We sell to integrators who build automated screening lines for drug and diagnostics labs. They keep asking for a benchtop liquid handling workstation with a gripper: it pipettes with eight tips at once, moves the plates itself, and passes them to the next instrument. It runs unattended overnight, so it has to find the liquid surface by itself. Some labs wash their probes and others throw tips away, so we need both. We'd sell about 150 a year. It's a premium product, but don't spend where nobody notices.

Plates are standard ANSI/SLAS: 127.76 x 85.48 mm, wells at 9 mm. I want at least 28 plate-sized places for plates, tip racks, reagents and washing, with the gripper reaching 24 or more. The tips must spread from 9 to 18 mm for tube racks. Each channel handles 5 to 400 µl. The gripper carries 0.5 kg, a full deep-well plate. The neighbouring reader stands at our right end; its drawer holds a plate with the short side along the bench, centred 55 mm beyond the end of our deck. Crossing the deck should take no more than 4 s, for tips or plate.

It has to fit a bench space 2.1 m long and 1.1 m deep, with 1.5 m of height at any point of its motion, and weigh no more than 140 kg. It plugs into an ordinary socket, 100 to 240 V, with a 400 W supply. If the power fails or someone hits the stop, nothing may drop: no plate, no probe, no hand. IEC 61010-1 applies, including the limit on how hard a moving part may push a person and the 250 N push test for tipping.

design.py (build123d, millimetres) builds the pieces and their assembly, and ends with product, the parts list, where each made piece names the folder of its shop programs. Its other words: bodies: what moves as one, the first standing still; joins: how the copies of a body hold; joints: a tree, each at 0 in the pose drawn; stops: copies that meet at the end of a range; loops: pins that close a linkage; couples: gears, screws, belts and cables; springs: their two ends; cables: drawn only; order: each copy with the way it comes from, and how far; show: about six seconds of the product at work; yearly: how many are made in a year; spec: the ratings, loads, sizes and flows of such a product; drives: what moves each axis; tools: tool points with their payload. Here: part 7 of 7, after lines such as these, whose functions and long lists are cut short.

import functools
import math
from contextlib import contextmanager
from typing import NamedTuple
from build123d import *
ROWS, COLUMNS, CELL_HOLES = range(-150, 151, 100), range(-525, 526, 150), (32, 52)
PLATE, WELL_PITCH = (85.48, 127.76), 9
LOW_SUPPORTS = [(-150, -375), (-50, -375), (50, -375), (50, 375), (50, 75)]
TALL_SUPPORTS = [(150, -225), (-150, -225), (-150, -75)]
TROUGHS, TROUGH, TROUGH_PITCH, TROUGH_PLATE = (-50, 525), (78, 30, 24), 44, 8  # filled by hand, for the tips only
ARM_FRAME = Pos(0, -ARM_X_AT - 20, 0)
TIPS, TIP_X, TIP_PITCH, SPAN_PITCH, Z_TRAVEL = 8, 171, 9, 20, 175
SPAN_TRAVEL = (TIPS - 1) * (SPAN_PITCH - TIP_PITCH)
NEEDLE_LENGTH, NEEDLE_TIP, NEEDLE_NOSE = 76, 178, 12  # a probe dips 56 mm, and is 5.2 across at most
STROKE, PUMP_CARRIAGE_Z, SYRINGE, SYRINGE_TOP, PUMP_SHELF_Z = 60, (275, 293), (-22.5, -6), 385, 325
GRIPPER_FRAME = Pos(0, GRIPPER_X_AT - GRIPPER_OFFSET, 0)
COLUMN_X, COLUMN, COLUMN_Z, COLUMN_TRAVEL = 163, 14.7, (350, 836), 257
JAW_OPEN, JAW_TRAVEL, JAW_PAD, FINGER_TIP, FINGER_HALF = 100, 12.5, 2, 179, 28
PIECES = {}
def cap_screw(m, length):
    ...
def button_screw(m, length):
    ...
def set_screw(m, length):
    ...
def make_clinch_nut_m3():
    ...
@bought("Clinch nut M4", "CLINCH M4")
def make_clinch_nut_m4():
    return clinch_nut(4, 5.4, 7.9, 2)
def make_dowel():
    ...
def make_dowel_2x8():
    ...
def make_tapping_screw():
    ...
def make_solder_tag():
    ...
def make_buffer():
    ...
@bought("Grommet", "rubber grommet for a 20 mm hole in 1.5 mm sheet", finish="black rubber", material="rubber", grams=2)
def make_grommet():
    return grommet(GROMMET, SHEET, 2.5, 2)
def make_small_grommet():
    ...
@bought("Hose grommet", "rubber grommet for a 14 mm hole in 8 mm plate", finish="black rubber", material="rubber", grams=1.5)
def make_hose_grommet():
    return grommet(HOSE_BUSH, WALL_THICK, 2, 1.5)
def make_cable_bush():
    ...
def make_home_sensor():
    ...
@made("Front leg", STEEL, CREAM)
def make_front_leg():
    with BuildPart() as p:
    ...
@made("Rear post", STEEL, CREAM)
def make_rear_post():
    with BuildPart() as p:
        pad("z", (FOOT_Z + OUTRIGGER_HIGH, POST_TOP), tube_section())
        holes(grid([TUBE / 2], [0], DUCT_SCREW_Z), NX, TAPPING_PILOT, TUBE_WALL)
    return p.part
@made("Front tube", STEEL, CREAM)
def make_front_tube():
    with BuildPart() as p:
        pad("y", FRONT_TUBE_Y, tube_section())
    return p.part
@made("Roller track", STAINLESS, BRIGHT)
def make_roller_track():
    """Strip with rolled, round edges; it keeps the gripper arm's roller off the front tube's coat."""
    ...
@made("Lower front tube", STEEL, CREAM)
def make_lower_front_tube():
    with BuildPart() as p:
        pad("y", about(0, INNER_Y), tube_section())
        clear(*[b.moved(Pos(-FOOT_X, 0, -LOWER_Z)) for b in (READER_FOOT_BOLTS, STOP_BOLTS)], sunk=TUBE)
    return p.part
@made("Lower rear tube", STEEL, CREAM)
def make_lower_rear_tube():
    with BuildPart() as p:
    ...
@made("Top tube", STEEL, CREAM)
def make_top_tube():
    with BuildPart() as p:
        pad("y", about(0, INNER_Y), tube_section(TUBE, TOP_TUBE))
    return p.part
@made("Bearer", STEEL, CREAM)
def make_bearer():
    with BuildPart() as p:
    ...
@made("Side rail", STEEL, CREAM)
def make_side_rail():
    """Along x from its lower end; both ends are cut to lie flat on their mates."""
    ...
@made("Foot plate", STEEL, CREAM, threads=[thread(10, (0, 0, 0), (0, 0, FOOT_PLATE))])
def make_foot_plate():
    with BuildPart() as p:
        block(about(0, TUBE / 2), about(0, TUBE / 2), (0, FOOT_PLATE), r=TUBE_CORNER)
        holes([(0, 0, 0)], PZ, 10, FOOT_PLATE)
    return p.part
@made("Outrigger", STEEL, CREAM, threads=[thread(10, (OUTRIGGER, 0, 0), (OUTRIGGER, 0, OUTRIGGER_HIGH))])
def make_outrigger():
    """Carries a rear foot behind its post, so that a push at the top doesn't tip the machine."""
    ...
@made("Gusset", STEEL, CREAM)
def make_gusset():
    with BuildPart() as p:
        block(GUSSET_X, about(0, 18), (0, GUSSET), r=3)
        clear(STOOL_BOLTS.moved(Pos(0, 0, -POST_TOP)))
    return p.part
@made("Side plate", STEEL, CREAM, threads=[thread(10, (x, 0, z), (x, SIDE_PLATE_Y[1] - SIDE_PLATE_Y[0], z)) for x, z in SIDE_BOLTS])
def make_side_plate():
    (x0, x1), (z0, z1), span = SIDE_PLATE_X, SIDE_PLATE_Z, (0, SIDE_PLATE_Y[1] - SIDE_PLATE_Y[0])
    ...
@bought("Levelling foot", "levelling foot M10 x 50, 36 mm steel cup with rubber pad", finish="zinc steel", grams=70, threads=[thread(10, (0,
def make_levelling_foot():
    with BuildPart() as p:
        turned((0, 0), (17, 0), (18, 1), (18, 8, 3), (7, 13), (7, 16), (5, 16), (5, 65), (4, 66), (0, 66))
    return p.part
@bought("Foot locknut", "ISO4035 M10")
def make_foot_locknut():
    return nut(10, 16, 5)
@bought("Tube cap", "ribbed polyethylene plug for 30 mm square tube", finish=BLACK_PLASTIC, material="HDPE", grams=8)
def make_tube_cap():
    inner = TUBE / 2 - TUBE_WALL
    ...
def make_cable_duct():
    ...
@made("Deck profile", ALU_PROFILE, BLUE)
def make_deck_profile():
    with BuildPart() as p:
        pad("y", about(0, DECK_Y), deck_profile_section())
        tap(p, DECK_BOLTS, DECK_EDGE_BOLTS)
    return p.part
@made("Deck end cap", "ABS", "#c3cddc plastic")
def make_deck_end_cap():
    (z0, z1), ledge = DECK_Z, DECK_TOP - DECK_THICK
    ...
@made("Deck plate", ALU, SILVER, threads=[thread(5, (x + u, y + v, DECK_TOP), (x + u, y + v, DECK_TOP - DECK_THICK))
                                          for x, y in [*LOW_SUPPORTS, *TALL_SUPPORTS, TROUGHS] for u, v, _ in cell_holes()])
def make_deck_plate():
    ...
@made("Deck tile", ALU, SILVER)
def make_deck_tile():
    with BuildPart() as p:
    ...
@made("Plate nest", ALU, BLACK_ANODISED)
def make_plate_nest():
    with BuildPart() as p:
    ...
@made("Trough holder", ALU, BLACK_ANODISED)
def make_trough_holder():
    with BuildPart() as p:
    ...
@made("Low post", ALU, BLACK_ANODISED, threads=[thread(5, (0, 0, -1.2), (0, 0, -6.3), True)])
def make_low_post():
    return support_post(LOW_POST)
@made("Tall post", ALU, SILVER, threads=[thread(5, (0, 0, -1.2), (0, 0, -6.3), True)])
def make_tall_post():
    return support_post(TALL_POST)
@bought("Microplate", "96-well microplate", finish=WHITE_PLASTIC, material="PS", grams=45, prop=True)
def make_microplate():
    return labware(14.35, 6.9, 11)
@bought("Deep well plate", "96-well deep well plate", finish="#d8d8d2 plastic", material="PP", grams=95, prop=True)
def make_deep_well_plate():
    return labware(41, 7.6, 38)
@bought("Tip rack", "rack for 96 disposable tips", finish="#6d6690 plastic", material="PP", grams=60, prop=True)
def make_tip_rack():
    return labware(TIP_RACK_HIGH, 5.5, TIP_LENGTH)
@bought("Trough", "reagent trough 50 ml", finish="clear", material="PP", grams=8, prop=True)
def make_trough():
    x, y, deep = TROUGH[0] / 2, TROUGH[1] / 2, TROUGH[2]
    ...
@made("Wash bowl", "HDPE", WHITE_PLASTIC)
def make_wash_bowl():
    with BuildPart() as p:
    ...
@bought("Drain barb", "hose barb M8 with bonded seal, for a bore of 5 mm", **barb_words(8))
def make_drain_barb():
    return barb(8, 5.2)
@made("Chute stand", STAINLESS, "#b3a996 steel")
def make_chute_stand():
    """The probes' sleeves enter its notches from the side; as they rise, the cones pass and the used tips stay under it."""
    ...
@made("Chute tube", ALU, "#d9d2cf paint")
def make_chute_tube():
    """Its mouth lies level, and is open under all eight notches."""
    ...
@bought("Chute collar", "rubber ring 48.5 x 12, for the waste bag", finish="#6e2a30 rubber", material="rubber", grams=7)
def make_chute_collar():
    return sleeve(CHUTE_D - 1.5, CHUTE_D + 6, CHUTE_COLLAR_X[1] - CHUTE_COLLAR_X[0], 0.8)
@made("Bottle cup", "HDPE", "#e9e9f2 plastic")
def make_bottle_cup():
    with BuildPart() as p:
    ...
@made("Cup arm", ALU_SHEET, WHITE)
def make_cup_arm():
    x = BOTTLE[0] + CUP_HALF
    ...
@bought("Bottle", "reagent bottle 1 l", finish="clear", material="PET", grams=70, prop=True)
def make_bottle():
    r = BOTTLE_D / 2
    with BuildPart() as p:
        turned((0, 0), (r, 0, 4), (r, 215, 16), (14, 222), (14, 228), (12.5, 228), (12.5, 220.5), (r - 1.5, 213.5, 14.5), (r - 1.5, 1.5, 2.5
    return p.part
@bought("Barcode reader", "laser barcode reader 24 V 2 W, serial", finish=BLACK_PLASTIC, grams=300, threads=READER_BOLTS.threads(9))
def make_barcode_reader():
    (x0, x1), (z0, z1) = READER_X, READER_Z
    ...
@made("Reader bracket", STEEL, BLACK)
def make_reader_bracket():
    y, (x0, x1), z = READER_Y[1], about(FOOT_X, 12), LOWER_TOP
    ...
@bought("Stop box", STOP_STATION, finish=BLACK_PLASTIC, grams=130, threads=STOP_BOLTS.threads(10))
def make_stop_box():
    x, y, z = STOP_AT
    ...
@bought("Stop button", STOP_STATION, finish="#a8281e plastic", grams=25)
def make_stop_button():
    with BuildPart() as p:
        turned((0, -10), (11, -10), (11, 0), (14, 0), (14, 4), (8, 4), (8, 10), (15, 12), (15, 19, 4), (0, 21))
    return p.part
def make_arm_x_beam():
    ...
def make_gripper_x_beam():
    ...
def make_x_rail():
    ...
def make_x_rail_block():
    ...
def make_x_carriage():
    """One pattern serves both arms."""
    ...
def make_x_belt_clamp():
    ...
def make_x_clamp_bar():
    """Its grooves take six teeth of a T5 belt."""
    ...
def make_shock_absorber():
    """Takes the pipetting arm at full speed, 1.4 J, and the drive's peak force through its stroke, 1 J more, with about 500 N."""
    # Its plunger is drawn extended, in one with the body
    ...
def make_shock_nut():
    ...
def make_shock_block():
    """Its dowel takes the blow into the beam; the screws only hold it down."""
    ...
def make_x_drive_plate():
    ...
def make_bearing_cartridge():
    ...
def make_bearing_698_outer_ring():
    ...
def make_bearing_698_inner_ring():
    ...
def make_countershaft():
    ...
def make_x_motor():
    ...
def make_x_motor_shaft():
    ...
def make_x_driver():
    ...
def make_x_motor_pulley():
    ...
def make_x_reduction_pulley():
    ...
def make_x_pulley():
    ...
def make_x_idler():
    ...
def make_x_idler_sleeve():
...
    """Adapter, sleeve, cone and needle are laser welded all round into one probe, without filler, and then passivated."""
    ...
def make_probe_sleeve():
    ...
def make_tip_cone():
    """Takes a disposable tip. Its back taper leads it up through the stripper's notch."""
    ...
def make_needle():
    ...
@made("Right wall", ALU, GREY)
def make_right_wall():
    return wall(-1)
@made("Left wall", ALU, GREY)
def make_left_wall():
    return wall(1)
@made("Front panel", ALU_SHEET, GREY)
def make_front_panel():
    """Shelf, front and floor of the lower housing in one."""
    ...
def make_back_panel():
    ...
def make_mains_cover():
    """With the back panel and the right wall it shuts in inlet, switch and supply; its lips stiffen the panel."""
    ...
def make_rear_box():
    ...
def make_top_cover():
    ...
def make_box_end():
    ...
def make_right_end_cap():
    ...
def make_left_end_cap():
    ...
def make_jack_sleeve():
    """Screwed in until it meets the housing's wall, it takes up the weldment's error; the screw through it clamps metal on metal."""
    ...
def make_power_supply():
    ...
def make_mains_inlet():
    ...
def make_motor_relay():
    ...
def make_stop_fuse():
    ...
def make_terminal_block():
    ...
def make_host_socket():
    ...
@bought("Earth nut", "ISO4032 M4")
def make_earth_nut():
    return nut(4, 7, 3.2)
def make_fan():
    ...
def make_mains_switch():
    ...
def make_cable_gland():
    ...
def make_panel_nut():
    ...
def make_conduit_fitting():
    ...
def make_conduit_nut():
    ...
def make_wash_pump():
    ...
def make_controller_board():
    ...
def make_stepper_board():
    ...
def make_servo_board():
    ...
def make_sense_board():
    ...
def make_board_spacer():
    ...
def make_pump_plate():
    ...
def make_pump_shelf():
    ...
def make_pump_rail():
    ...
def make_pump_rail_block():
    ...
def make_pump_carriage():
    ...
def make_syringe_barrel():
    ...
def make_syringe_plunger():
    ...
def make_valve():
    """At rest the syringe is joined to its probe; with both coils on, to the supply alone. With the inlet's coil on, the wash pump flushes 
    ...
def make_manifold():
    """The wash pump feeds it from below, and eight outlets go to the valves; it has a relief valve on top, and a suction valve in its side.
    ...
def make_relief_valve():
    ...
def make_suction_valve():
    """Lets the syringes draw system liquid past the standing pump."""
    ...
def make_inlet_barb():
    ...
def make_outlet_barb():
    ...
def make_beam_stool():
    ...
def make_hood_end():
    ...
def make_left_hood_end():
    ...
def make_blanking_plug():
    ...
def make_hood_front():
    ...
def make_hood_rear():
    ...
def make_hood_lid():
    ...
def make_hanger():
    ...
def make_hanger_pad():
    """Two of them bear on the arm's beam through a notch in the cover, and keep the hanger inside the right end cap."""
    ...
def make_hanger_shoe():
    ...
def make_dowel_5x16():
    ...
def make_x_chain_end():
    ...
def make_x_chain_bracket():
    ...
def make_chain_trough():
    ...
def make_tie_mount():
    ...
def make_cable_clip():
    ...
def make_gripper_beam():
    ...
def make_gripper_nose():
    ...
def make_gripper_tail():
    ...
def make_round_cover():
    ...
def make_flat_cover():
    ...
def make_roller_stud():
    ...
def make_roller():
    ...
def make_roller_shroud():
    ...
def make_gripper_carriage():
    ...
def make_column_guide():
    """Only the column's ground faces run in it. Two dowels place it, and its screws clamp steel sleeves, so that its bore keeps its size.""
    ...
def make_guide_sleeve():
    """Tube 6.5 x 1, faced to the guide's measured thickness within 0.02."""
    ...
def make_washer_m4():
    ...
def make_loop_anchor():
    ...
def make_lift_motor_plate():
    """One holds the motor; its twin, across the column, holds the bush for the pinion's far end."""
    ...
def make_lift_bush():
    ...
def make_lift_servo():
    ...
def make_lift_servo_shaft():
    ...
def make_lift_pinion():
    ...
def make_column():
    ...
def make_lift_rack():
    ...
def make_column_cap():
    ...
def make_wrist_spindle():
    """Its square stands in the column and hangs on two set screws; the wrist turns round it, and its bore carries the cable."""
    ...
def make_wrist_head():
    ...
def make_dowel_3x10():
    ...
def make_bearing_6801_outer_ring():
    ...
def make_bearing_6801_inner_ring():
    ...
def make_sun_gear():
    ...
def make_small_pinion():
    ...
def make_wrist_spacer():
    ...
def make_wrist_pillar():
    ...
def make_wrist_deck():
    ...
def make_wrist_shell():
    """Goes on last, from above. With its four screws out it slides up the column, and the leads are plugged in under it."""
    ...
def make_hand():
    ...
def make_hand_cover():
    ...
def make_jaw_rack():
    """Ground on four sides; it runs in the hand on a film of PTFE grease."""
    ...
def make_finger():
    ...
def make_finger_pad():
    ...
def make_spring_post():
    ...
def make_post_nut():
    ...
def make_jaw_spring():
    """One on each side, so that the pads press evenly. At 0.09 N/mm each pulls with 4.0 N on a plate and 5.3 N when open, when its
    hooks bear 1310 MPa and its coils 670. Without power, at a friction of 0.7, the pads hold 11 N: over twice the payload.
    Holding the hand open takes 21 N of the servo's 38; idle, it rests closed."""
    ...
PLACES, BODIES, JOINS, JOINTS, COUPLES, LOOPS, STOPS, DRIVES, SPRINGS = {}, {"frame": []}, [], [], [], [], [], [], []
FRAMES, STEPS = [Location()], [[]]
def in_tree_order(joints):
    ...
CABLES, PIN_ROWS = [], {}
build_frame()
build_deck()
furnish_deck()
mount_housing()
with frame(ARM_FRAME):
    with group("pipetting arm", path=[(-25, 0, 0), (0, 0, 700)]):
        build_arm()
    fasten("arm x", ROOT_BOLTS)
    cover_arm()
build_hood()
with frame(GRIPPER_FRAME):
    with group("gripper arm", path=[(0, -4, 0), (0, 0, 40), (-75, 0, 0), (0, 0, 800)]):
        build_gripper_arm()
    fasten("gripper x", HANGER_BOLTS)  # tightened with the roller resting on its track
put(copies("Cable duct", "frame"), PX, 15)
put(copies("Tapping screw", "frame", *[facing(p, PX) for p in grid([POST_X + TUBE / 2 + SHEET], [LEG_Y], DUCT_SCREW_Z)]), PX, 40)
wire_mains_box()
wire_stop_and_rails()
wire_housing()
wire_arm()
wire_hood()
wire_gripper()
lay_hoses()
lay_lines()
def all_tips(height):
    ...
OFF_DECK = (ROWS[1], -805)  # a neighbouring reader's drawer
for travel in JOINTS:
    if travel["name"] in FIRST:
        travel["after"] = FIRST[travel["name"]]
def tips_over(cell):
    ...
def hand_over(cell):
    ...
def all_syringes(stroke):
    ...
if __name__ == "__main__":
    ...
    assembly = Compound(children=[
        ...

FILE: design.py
        *[place * make_mains_switch() for place in PLACES["Mains switch"]],  # Mains switch
        *[place * make_panel_nut() for place in PLACES["Panel nut"]],  # Panel nut
        *[place * make_wash_pump() for place in PLACES["Wash pump"]],  # Wash pump
        *[place * cap_screw(4, 12) for place in PLACES["Cap screw M4x12"]],  # Cap screw M4x12
        *[place * make_pump_plate() for place in PLACES["Pump plate"]],  # Pump plate
        *[place * make_pump_rail() for place in PLACES["Pump rail"]],  # Pump rail
        *[place * make_pump_rail_block() for place in PLACES["Pump rail block"]],  # Pump rail block
        *[place * cap_screw(3, 8) for place in PLACES["Cap screw M3x8"]],  # Cap screw M3x8
        *[place * make_home_sensor() for place in PLACES["Home sensor"]],  # Home sensor
        *[place * make_valve() for place in PLACES["Valve"]],  # Valve
        *[place * cap_screw(3, 30) for place in PLACES["Cap screw M3x30"]],  # Cap screw M3x30
        *[place * make_syringe_barrel() for place in PLACES["Syringe barrel"]],  # Syringe barrel
        *[place * make_syringe_plunger() for place in PLACES["Syringe plunger"]],  # Syringe plunger
        *[place * make_pump_carriage() for place in PLACES["Pump carriage"]],  # Pump carriage
        *[place * make_lead_nut() for place in PLACES["Lead nut"]],  # Lead nut
        *[place * cap_screw(2, 6) for place in PLACES["Cap screw M2x6"]],  # Cap screw M2x6
        *[place * cap_screw(3, 14) for place in PLACES["Cap screw M3x14"]],  # Cap screw M3x14
        *[place * make_pump_shelf() for place in PLACES["Pump shelf"]],  # Pump shelf
        *[place * make_screw_motor() for place in PLACES["Screw motor"]],  # Screw motor
        *[place * make_lead_screw() for place in PLACES["Lead screw"]],  # Lead screw
        *[place * cap_screw(3, 10) for place in PLACES["Cap screw M3x10"]],  # Cap screw M3x10
        *[place * make_manifold() for place in PLACES["Manifold"]],  # Manifold
        *[place * make_inlet_barb() for place in PLACES["Inlet barb"]],  # Inlet barb
        *[place * make_relief_valve() for place in PLACES["Relief valve"]],  # Relief valve
        *[place * make_suction_valve() for place in PLACES["Suction valve"]],  # Suction valve
        *[place * make_outlet_barb() for place in PLACES["Outlet barb"]],  # Outlet barb
        *[place * cap_screw(3, 20) for place in PLACES["Cap screw M3x20"]],  # Cap screw M3x20
        *[place * make_arm_x_beam() for place in PLACES["Arm X beam"]],  # Arm X beam
        *[place * make_cable_bush() for place in PLACES["Cable bush"]],  # Cable bush
        *[place * make_x_rail_block() for place in PLACES["X rail block"]],  # X rail block
        *[place * make_x_rail() for place in PLACES["X rail"]],  # X rail
        *[place * make_x_drive_plate() for place in PLACES["X drive plate"]],  # X drive plate
        *[place * make_bearing_cartridge() for place in PLACES["Bearing cartridge"]],  # Bearing cartridge
        *[place * make_bearing_698_outer_ring() for place in PLACES["Bearing 698 outer ring"]],  # Bearing 698 outer ring
        *[place * make_bearing_698_inner_ring() for place in PLACES["Bearing 698 inner ring"]],  # Bearing 698 inner ring
        *[place * make_countershaft() for place in PLACES["Countershaft"]],  # Countershaft
        *[place * make_x_reduction_pulley() for place in PLACES["X reduction pulley"]],  # X reduction pulley
        *[place * set_screw(4, 8) for place in PLACES["Set screw M4x8"]],  # Set screw M4x8
        *[place * make_x_pulley() for place in PLACES["X pulley"]],  # X pulley
        *[place * set_screw(4, 6) for place in PLACES["Set screw M4x6"]],  # Set screw M4x6
        *[place * make_x_motor() for place in PLACES["X motor"]],  # X motor
        *[place * make_x_motor_shaft() for place in PLACES["X motor shaft"]],  # X motor shaft
        *[place * make_x_motor_pulley() for place in PLACES["X motor pulley"]],  # X motor pulley
        *[place * set_screw(3, 4) for place in PLACES["Set screw M3x4"]],  # Set screw M3x4
        *[place * make_x_reduction_belt() for place in PLACES["X reduction belt"]],  # X reduction belt
        *[place * make_idler_slide() for place in PLACES["Idler slide"]],  # Idler slide
        *[place * make_tension_block() for place in PLACES["Tension block"]],  # Tension block
        *[place * cap_screw(4, 25) for place in PLACES["Cap screw M4x25"]],  # Cap screw M4x25
        *[place * make_x_idler() for place in PLACES["X idler"]],  # X idler
        *[place * make_x_idler_sleeve() for place in PLACES["X idler sleeve"]],  # X idler sleeve
        *[place * button_screw(5, 25) for place in PLACES["Button screw M5x25"]],  # Button screw M5x25
        *[place * make_x_belt() for place in PLACES["X belt"]],  # X belt
        *[place * make_board_spacer() for place in PLACES["Board spacer"]],  # Board spacer
        *[place * make_nip_guard() for place in PLACES["Nip guard"]],  # Nip guard
        *[place * button_screw(3, 25) for place in PLACES["Button screw M3x25"]],  # Button screw M3x25
        *[place * make_shock_block() for place in PLACES["Shock block"]],  # Shock block
        *[place * make_dowel_5x16() for place in PLACES["Dowel 5x16"]],  # Dowel 5x16
        *[place * make_shock_absorber() for place in PLACES["Shock absorber"]],  # Shock absorber
        *[place * make_shock_nut() for place in PLACES["Shock nut"]],  # Shock nut
        *[place * cap_screw(4, 16) for place in PLACES["Cap screw M4x16"]],  # Cap screw M4x16
        *[place * make_x_carriage() for place in PLACES["X carriage"]],  # X carriage
        *[place * make_x_belt_clamp() for place in PLACES["X belt clamp"]],  # X belt clamp
        *[place * make_x_clamp_bar() for place in PLACES["X clamp bar"]],  # X clamp bar
        *[place * make_stepper_board() for place in PLACES["Stepper board"]],  # Stepper board
        *[place * cap_screw(3, 6) for place in PLACES["Cap screw M3x6"]],  # Cap screw M3x6
        *[place * make_controller_board() for place in PLACES["Controller board"]],  # Controller board
        *[place * make_x_driver() for place in PLACES["X driver"]],  # X driver
        *[place * cap_screw(5, 20) for place in PLACES["Cap screw M5x20"]],  # Cap screw M5x20
        *[place * make_mains_cover() for place in PLACES["Mains cover"]],  # Mains cover
        *[place * make_back_panel() for place in PLACES["Back panel"]],  # Back panel
        *[place * make_power_supply() for place in PLACES["Power supply"]],  # Power supply
        *[place * make_mains_inlet() for place in PLACES["Mains inlet"]],  # Mains inlet
        *[place * make_motor_relay() for place in PLACES["Motor relay"]],  # Motor relay
        *[place * make_stop_fuse() for place in PLACES["Stop fuse"]],  # Stop fuse
        *[place * make_terminal_block() for place in PLACES["Terminal block"]],  # Terminal block
        *[place * make_host_socket() for place in PLACES["Host socket"]],  # Host socket
        *[place * make_cable_gland() for place in PLACES["Cable gland"]],  # Cable gland
        *[place * make_top_cover() for place in PLACES["Top cover"]],  # Top cover
        *[place * make_rear_box() for place in PLACES["Rear box"]],  # Rear box
        *[place * make_fan() for place in PLACES["Fan"]],  # Fan
        *[place * make_conduit_fitting() for place in PLACES["Conduit fitting"]],  # Conduit fitting
        *[place * make_conduit_nut() for place in PLACES["Conduit nut"]],  # Conduit nut
        *[place * make_right_end_cap() for place in PLACES["Right end cap"]],  # Right end cap
        *[place * make_box_end() for place in PLACES["Box end"]],  # Box end
        *[place * button_screw(3, 8) for place in PLACES["Button screw M3x8"]],  # Button screw M3x8
        *[place * make_left_end_cap() for place in PLACES["Left end cap"]],  # Left end cap
        *[place * make_jack_sleeve() for place in PLACES["Jack sleeve"]],  # Jack sleeve
        *[place * button_screw(5, 45) for place in PLACES["Button screw M5x45"]],  # Button screw M5x45
        *[place * make_solder_tag() for place in PLACES["Solder tag"]],  # Solder tag
        *[place * make_tapping_screw() for place in PLACES["Tapping screw"]],  # Tapping screw
        *[place * make_arm_beam() for place in PLACES["Arm beam"]],  # Arm beam
        *[place * make_y_rail() for place in PLACES["Y rail"]],  # Y rail
        *[place * make_y_rail_block() for place in PLACES["Y rail block"]],  # Y rail block
        *[place * make_buffer() for place in PLACES["Buffer"]],  # Buffer
        *[place * make_y_motor_plate() for place in PLACES["Y motor plate"]],  # Y motor plate
        *[place * make_y_motor() for place in PLACES["Y motor"]],  # Y motor
        *[place * make_y_motor_shaft() for place in PLACES["Y motor shaft"]],  # Y motor shaft
        *[place * make_y_pulley() for place in PLACES["Y pulley"]],  # Y pulley
        *[place * cap_screw(4, 14) for place in PLACES["Cap screw M4x14"]],  # Cap screw M4x14
        *[place * make_y_idler_plate() for place in PLACES["Y idler plate"]],  # Y idler plate
        *[place * make_y_idler() for place in PLACES["Y idler"]],  # Y idler
        *[place * make_y_idler_sleeve() for place in PLACES["Y idler sleeve"]],  # Y idler sleeve
        *[place * cap_screw(3, 25) for place in PLACES["Cap screw M3x25"]],  # Cap screw M3x25
        *[place * make_board_tray() for place in PLACES["Board tray"]],  # Board tray
        *[place * make_servo_board() for place in PLACES["Servo board"]],  # Servo board
        *[place * make_sense_board() for place in PLACES["Sense board"]],  # Sense board
        *[place * make_head_plate() for place in PLACES["Head plate"]],  # Head plate
        *[place * make_y_belt() for place in PLACES["Y belt"]],  # Y belt
        *[place * make_y_belt_clamp() for place in PLACES["Y belt clamp"]],  # Y belt clamp
        *[place * make_y_chain_bracket() for place in PLACES["Y chain bracket"]],  # Y chain bracket
        *[place * make_y_chain_end() for place in PLACES["Y chain end"]],  # Y chain end
        *[place * make_post_nut() for place in PLACES["Post nut"]],  # Post nut
        *[place * cap_screw(3, 12) for place in PLACES["Cap screw M3x12"]],  # Cap screw M3x12
        *[place * make_head_rear_plate() for place in PLACES["Head rear plate"]],  # Head rear plate
        *[place * make_head_rod() for place in PLACES["Head rod"]],  # Head rod
        *[place * make_cage_half() for place in PLACES["Cage half"]],  # Cage half
        *[place * make_dowel_2x8() for place in PLACES["Dowel 2x8"]],  # Dowel 2x8
        *[place * make_z_rack() for place in PLACES["Z rack"]],  # Z rack
        *[place * make_dowel() for place in PLACES["Dowel 2x12"]],  # Dowel 2x12
        *[place * make_cage_bush() for place in PLACES["Cage bush"]],  # Cage bush
        *[place * make_z_pinion() for place in PLACES["Z pinion"]],  # Z pinion
        *[place * cap_screw(2, 10) for place in PLACES["Cap screw M2x10"]],  # Cap screw M2x10
        *[place * make_link_spacer() for place in PLACES["Link spacer"]],  # Link spacer
        *[place * make_span_end_link() for place in PLACES["Span end link"]],  # Span end link
        *[place * make_outer_end_link() for place in PLACES["Outer end link"]],  # Outer end link
        *[place * make_span_link() for place in PLACES["Span link"]],  # Span link
        *[place * make_outer_span_link() for place in PLACES["Outer span link"]],  # Outer span link
        *[place * make_span_rivet() for place in PLACES["Span rivet"]],  # Span rivet
        *[place * make_link_pivot() for place in PLACES["Link pivot"]],  # Link pivot
        *[place * make_head_front_plate() for place in PLACES["Head front plate"]],  # Head front plate
        *[place * make_motor_angle() for place in PLACES["Motor angle"]],  # Motor angle
        *[place * make_dowel_3x10() for place in PLACES["Dowel 3x10"]],  # Dowel 3x10
        *[place * make_z_servo() for place in PLACES["Z servo"]],  # Z servo
        *[place * make_z_servo_shaft() for place in PLACES["Z servo shaft"]],  # Z servo shaft
        *[place * make_shaft_coupling() for place in PLACES["Shaft coupling"]],  # Shaft coupling
        *[place * make_shaft_plate() for place in PLACES["Shaft plate"]],  # Shaft plate
        *[place * make_shaft_bush() for place in PLACES["Shaft bush"]],  # Shaft bush
        *[place * make_shaft_spacer() for place in PLACES["Shaft spacer"]],  # Shaft spacer
        *[place * make_arm_root() for place in PLACES["Arm root"]],  # Arm root
        *[place * make_z_shaft() for place in PLACES["Z shaft"]],  # Z shaft
        *[place * make_bearing_683_outer_ring() for place in PLACES["Bearing 683 outer ring"]],  # Bearing 683 outer ring
        *[place * make_bearing_683_inner_ring() for place in PLACES["Bearing 683 inner ring"]],  # Bearing 683 inner ring
        *[place * make_tip_holder() for place in PLACES["Tip holder"]],  # Tip holder
        *[place * make_probe_insulator() for place in PLACES["Probe insulator"]],  # Probe insulator
        *[place * make_tip_adapter() for place in PLACES["Tip adapter"]],  # Tip adapter
        *[place * make_probe_sleeve() for place in PLACES["Probe sleeve"]],  # Probe sleeve
        *[place * make_tip_cone() for place in PLACES["Tip cone"]],  # Tip cone
        *[place * make_needle() for place in PLACES["Needle"]],  # Needle
        *[place * make_line_fitting() for place in PLACES["Line fitting"]],  # Line fitting
        *[place * make_line_boot() for place in PLACES["Line boot"]],  # Line boot
        *[place * cap_screw(2, 12) for place in PLACES["Cap screw M2x12"]],  # Cap screw M2x12
        *[place * cap_screw(5, 16) for place in PLACES["Cap screw M5x16"]],  # Cap screw M5x16
        *[place * make_arm_nose() for place in PLACES["Arm nose"]],  # Arm nose
        *[place * make_right_arm_cover() for place in PLACES["Right arm cover"]],  # Right arm cover
        *[place * make_clinch_nut_m3() for place in PLACES["Clinch nut M3"]],  # Clinch nut M3
        *[place * make_line_guide() for place in PLACES["Line guide"]],  # Line guide
        *[place * make_left_arm_cover() for place in PLACES["Left arm cover"]],  # Left arm cover
        *[place * make_nose_cap() for place in PLACES["Nose cap"]],  # Nose cap
        *[place * button_screw(3, 10) for place in PLACES["Button screw M3x10"]],  # Button screw M3x10
        *[place * make_right_arch_cheek() for place in PLACES["Right arch cheek"]],  # Right arch cheek
        *[place * make_arch_spacer() for place in PLACES["Arch spacer"]],  # Arch spacer
        *[place * make_conduit_block() for place in PLACES["Conduit block"]],  # Conduit block
        *[place * make_left_arch_cheek() for place in PLACES["Left arch cheek"]],  # Left arch cheek
        *[place * make_conduit_end() for place in PLACES["Conduit end"]],  # Conduit end
        *[place * make_gripper_x_beam() for place in PLACES["Gripper X beam"]],  # Gripper X beam
        *[place * make_hanger_shoe() for place in PLACES["Hanger shoe"]],  # Hanger shoe
        *[place * make_hanger() for place in PLACES["Hanger"]],  # Hanger
        *[place * make_hanger_pad() for place in PLACES["Hanger pad"]],  # Hanger pad
        *[place * cap_screw(6, 20) for place in PLACES["Cap screw M6x20"]],  # Cap screw M6x20
        *[place * make_x_chain_bracket() for place in PLACES["X chain bracket"]],  # X chain bracket
        *[place * make_x_chain_end() for place in PLACES["X chain end"]],  # X chain end
        *[place * make_tie_mount() for place in PLACES["Tie mount"]],  # Tie mount
        *[place * make_beam_stool() for place in PLACES["Beam stool"]],  # Beam stool
        *[place * make_hood_front() for place in PLACES["Hood front"]],  # Hood front
        *[place * make_hood_rear() for place in PLACES["Hood rear"]],  # Hood rear
        *[place * make_chain_trough() for place in PLACES["Chain trough"]],  # Chain trough
        *[place * make_hood_end() for place in PLACES["Hood end"]],  # Hood end
        *[place * make_blanking_plug() for place in PLACES["Blanking plug"]],  # Blanking plug
        *[place * button_screw(5, 16) for place in PLACES["Button screw M5x16"]],  # Button screw M5x16
        *[place * button_screw(3, 12) for place in PLACES["Button screw M3x12"]],  # Button screw M3x12
        *[place * make_left_hood_end() for place in PLACES["Left hood end"]],  # Left hood end
        *[place * make_cable_clip() for place in PLACES["Cable clip"]],  # Cable clip
        *[place * make_hood_lid() for place in PLACES["Hood lid"]],  # Hood lid
        *[place * make_gripper_beam() for place in PLACES["Gripper beam"]],  # Gripper beam
        *[place * make_gripper_carriage() for place in PLACES["Gripper carriage"]],  # Gripper carriage
        *[place * make_column_guide() for place in PLACES["Column guide"]],  # Column guide
        *[place * make_guide_sleeve() for place in PLACES["Guide sleeve"]],  # Guide sleeve
        *[place * make_washer_m4() for place in PLACES["Washer M4"]],  # Washer M4
        *[place * cap_screw(4, 55) for place in PLACES["Cap screw M4x55"]],  # Cap screw M4x55
        *[place * make_column() for place in PLACES["Column"]],  # Column
        *[place * make_lift_rack() for place in PLACES["Lift rack"]],  # Lift rack
        *[place * cap_screw(3, 4) for place in PLACES["Cap screw M3x4"]],  # Cap screw M3x4
        *[place * make_column_cap() for place in PLACES["Column cap"]],  # Column cap
        *[place * set_screw(3, 3) for place in PLACES["Set screw M3x3"]],  # Set screw M3x3
        *[place * make_lift_motor_plate() for place in PLACES["Lift motor plate"]],  # Lift motor plate
        *[place * make_lift_servo() for place in PLACES["Lift servo"]],  # Lift servo
        *[place * make_lift_servo_shaft() for place in PLACES["Lift servo shaft"]],  # Lift servo shaft
        *[place * cap_screw(2, 8) for place in PLACES["Cap screw M2x8"]],  # Cap screw M2x8
        *[place * make_lift_pinion() for place in PLACES["Lift pinion"]],  # Lift pinion
        *[place * make_lift_bush() for place in PLACES["Lift bush"]],  # Lift bush
        *[place * make_loop_anchor() for place in PLACES["Loop anchor"]],  # Loop anchor
        *[place * make_wrist_head() for place in PLACES["Wrist head"]],  # Wrist head
        *[place * make_bearing_6801_outer_ring() for place in PLACES["Bearing 6801 outer ring"]],  # Bearing 6801 outer ring
        *[place * make_bearing_6801_inner_ring() for place in PLACES["Bearing 6801 inner ring"]],  # Bearing 6801 inner ring
        *[place * make_wrist_spindle() for place in PLACES["Wrist spindle"]],  # Wrist spindle
        *[place * make_sun_gear() for place in PLACES["Sun gear"]],  # Sun gear
        *[place * make_wrist_spacer() for place in PLACES["Wrist spacer"]],  # Wrist spacer
        *[place * make_wrist_deck() for place in PLACES["Wrist deck"]],  # Wrist deck
        *[place * make_small_grommet() for place in PLACES["Small grommet"]],  # Small grommet
        *[place * make_servo() for place in PLACES["Servo"]],  # Servo
        *[place * make_servo_shaft() for place in PLACES["Servo shaft"]],  # Servo shaft
        *[place * make_small_pinion() for place in PLACES["Small pinion"]],  # Small pinion
        *[place * set_screw(2, 3) for place in PLACES["Set screw M2x3"]],  # Set screw M2x3
        *[place * make_hand() for place in PLACES["Hand"]],  # Hand
        *[place * make_jaw_rack() for place in PLACES["Jaw rack"]],  # Jaw rack
        *[place * make_finger() for place in PLACES["Finger"]],  # Finger
        *[place * button_screw(2.5, 6) for place in PLACES["Button screw M2.5x6"]],  # Button screw M2.5x6
        *[place * make_finger_pad() for place in PLACES["Finger pad"]],  # Finger pad
        *[place * make_spring_post() for place in PLACES["Spring post"]],  # Spring post
        *[place * make_jaw_spring() for place in PLACES["Jaw spring"]],  # Jaw spring
        *[place * make_hand_cover() for place in PLACES["Hand cover"]],  # Hand cover
        *[place * make_wrist_pillar() for place in PLACES["Wrist pillar"]],  # Wrist pillar
        *[place * make_wrist_shell() for place in PLACES["Wrist shell"]],  # Wrist shell
        *[place * make_gripper_nose() for place in PLACES["Gripper nose"]],  # Gripper nose
        *[place * make_roller() for place in PLACES["Roller"]],  # Roller
        *[place * make_roller_stud() for place in PLACES["Roller stud"]],  # Roller stud
        *[place * make_roller_shroud() for place in PLACES["Roller shroud"]],  # Roller shroud
        *[place * make_gripper_tail() for place in PLACES["Gripper tail"]],  # Gripper tail
        *[place * make_round_cover() for place in PLACES["Round cover"]],  # Round cover
        *[place * make_flat_cover() for place in PLACES["Flat cover"]],  # Flat cover
        *[place * cap_screw(4, 40) for place in PLACES["Cap screw M4x40"]],  # Cap screw M4x40
        *[place * make_cable_duct() for place in PLACES["Cable duct"]],  # Cable duct
    ])

product = {
    "name": "Liquid handling workstation with gripper",
    "yearly": 150,
    "pieces": PIECES,
    "bodies": BODIES,
    "joins": JOINS,
    "joints": in_tree_order(JOINTS),
    "stops": STOPS,
    "loops": LOOPS,
    "couples": COUPLES,
    "springs": SPRINGS,
    "drives": DRIVES,
    "order": STEPS[0],
    "tools": [{"on": "Hand-1", "at": [COLUMN_X, GRIPPER_FRAME.position.Y, FINGER_TIP + 6], "payload_kg": 0.5},
              {"on": "Needle-1", "at": [TIP_X, ARM_FRAME.position.Y, NEEDLE_TIP], "payload_kg": 0.02}],
    # Mains, all inside the mains cover: inlet with two T5A fuses, two-pole switch, supply; 6 mm cables.
    # Earth: inlet, back panel's stud, and from there supply, front panel, frame, right wall and rear box; 3 mm leads.
    # Logic 24 V, 2 A: supply, terminal block, controller with its 3 A fuse, all three buses. Each board makes its own 5 V, 0.5 A.
    # Motor 24 V, 14.5 A: supply, safety relay, terminal block, controller, all three buses; the controller keeps their sum within 14.5 A.
    # Both rails enter the controller by a Mega-Fit plug, which fits none of the buses' Mini-Fit sockets.
    # Stop 24 V, 0.1 A: terminal block, T1A fuse, safety relay, and both break contacts of the button by a sheathed four-core cable.
    # Each bus carries both rails, two returns and an RS-485 pair in cores of 1.5 mm2; its motor rail is fused on the controller with 10 A.
    # Currents in brackets are the windings'; a stepper's chopper takes about half of that from the rail.
    # Housing bus, 9 A at most: X driver 1 drives arm X (4.2 A, encoder; 3 A from the rail); stepper boards 1 and 2 drive syringes 1 to 8
    #   (limited to 0.65 A, home sensor) and their inlet coils (0.1 A); stepper board 3 drives the wash pump (1 A) and the outlet coils, in pairs,
    #   and reads arm X's home sensor.
    # Arm bus, 9 A at most, through the conduit: stepper board 4 drives head Y (1.5 A, encoder, home sensor) and span (limited to 0.65 A, home
    #   sensor); servo boards 1 and 2 drive Z1 to Z8 (0.8 A peak, encoder, brake 0.05 A); the sense board reads the eight probes by coaxial leads.
    # Gripper bus, 7 A at most, up the duct: X driver 2 drives gripper X (4.2 A, encoder; 3 A from the rail); stepper board 5 drives
    #   gripper Y (1.5 A, encoder) and reads both home sensors; servo board 3 drives the lift (1.2 A peak, encoder, brake 0.1 A, home sensor),
    #   wrist (0.8 A, encoder, home sensor) and jaws (0.8 A, encoder).
    # The controller feeds the fan (24 V, 0.1 A) and the barcode reader (24 V, 0.1 A), and takes the host's RS-232.
    # Z1 to Z8 and the jaws have no home sensor: they run onto their stops at low current. So does the wrist, which then turns back to its mark.
    # All nine brakes are lifted by the motor rail, and close when the stop button or a power cut drops it.
    # A motor's cable has up to eight cores: windings, encoder and brake. The boards' unused plugs are spare channels.
    "cables": CABLES,
    "spec": {"grams": 111000,
             "volts": 230, "watts": 400},
    "show": [{"move": {**all_tips(130), "gripper z": 200}, "seconds": 0.6},
             {"move": {**tips_over((TROUGHS[0], TROUGHS[1] - (TROUGH_PITCH + WELL_PITCH) / 2)), **hand_over(TALL_SUPPORTS[2])}, "seconds": 0.9},
             {"move": {**all_tips(4), "gripper z": 112}, "seconds": 0.6},
             {"move": {**all_syringes(STROKE), "jaws": 8.7}, "seconds": 0.6},
             {"move": {**all_tips(130), "gripper z": 240, "jaws": 0}, "seconds": 0.6},
             {"move": {**tips_over(LOW_SUPPORTS[3]), **hand_over(LOW_SUPPORTS[1])}, "seconds": 0.8},
             {"move": {**all_tips(38), "gripper z": 38}, "seconds": 0.6},
             {"move": {**all_syringes(0), "jaws": 8.7}, "seconds": 0.5},
             {"move": {**all_tips(160), "gripper z": 240}, "seconds": 0.6},
             {"move": {**tips_over((0, COLUMNS[0])), **hand_over(OFF_DECK), "span": SPAN_TRAVEL, "wrist": 90}, "seconds": 1.3},
             {"move": {**all_tips(60), "gripper z": 40}, "seconds": 0.5}],
}
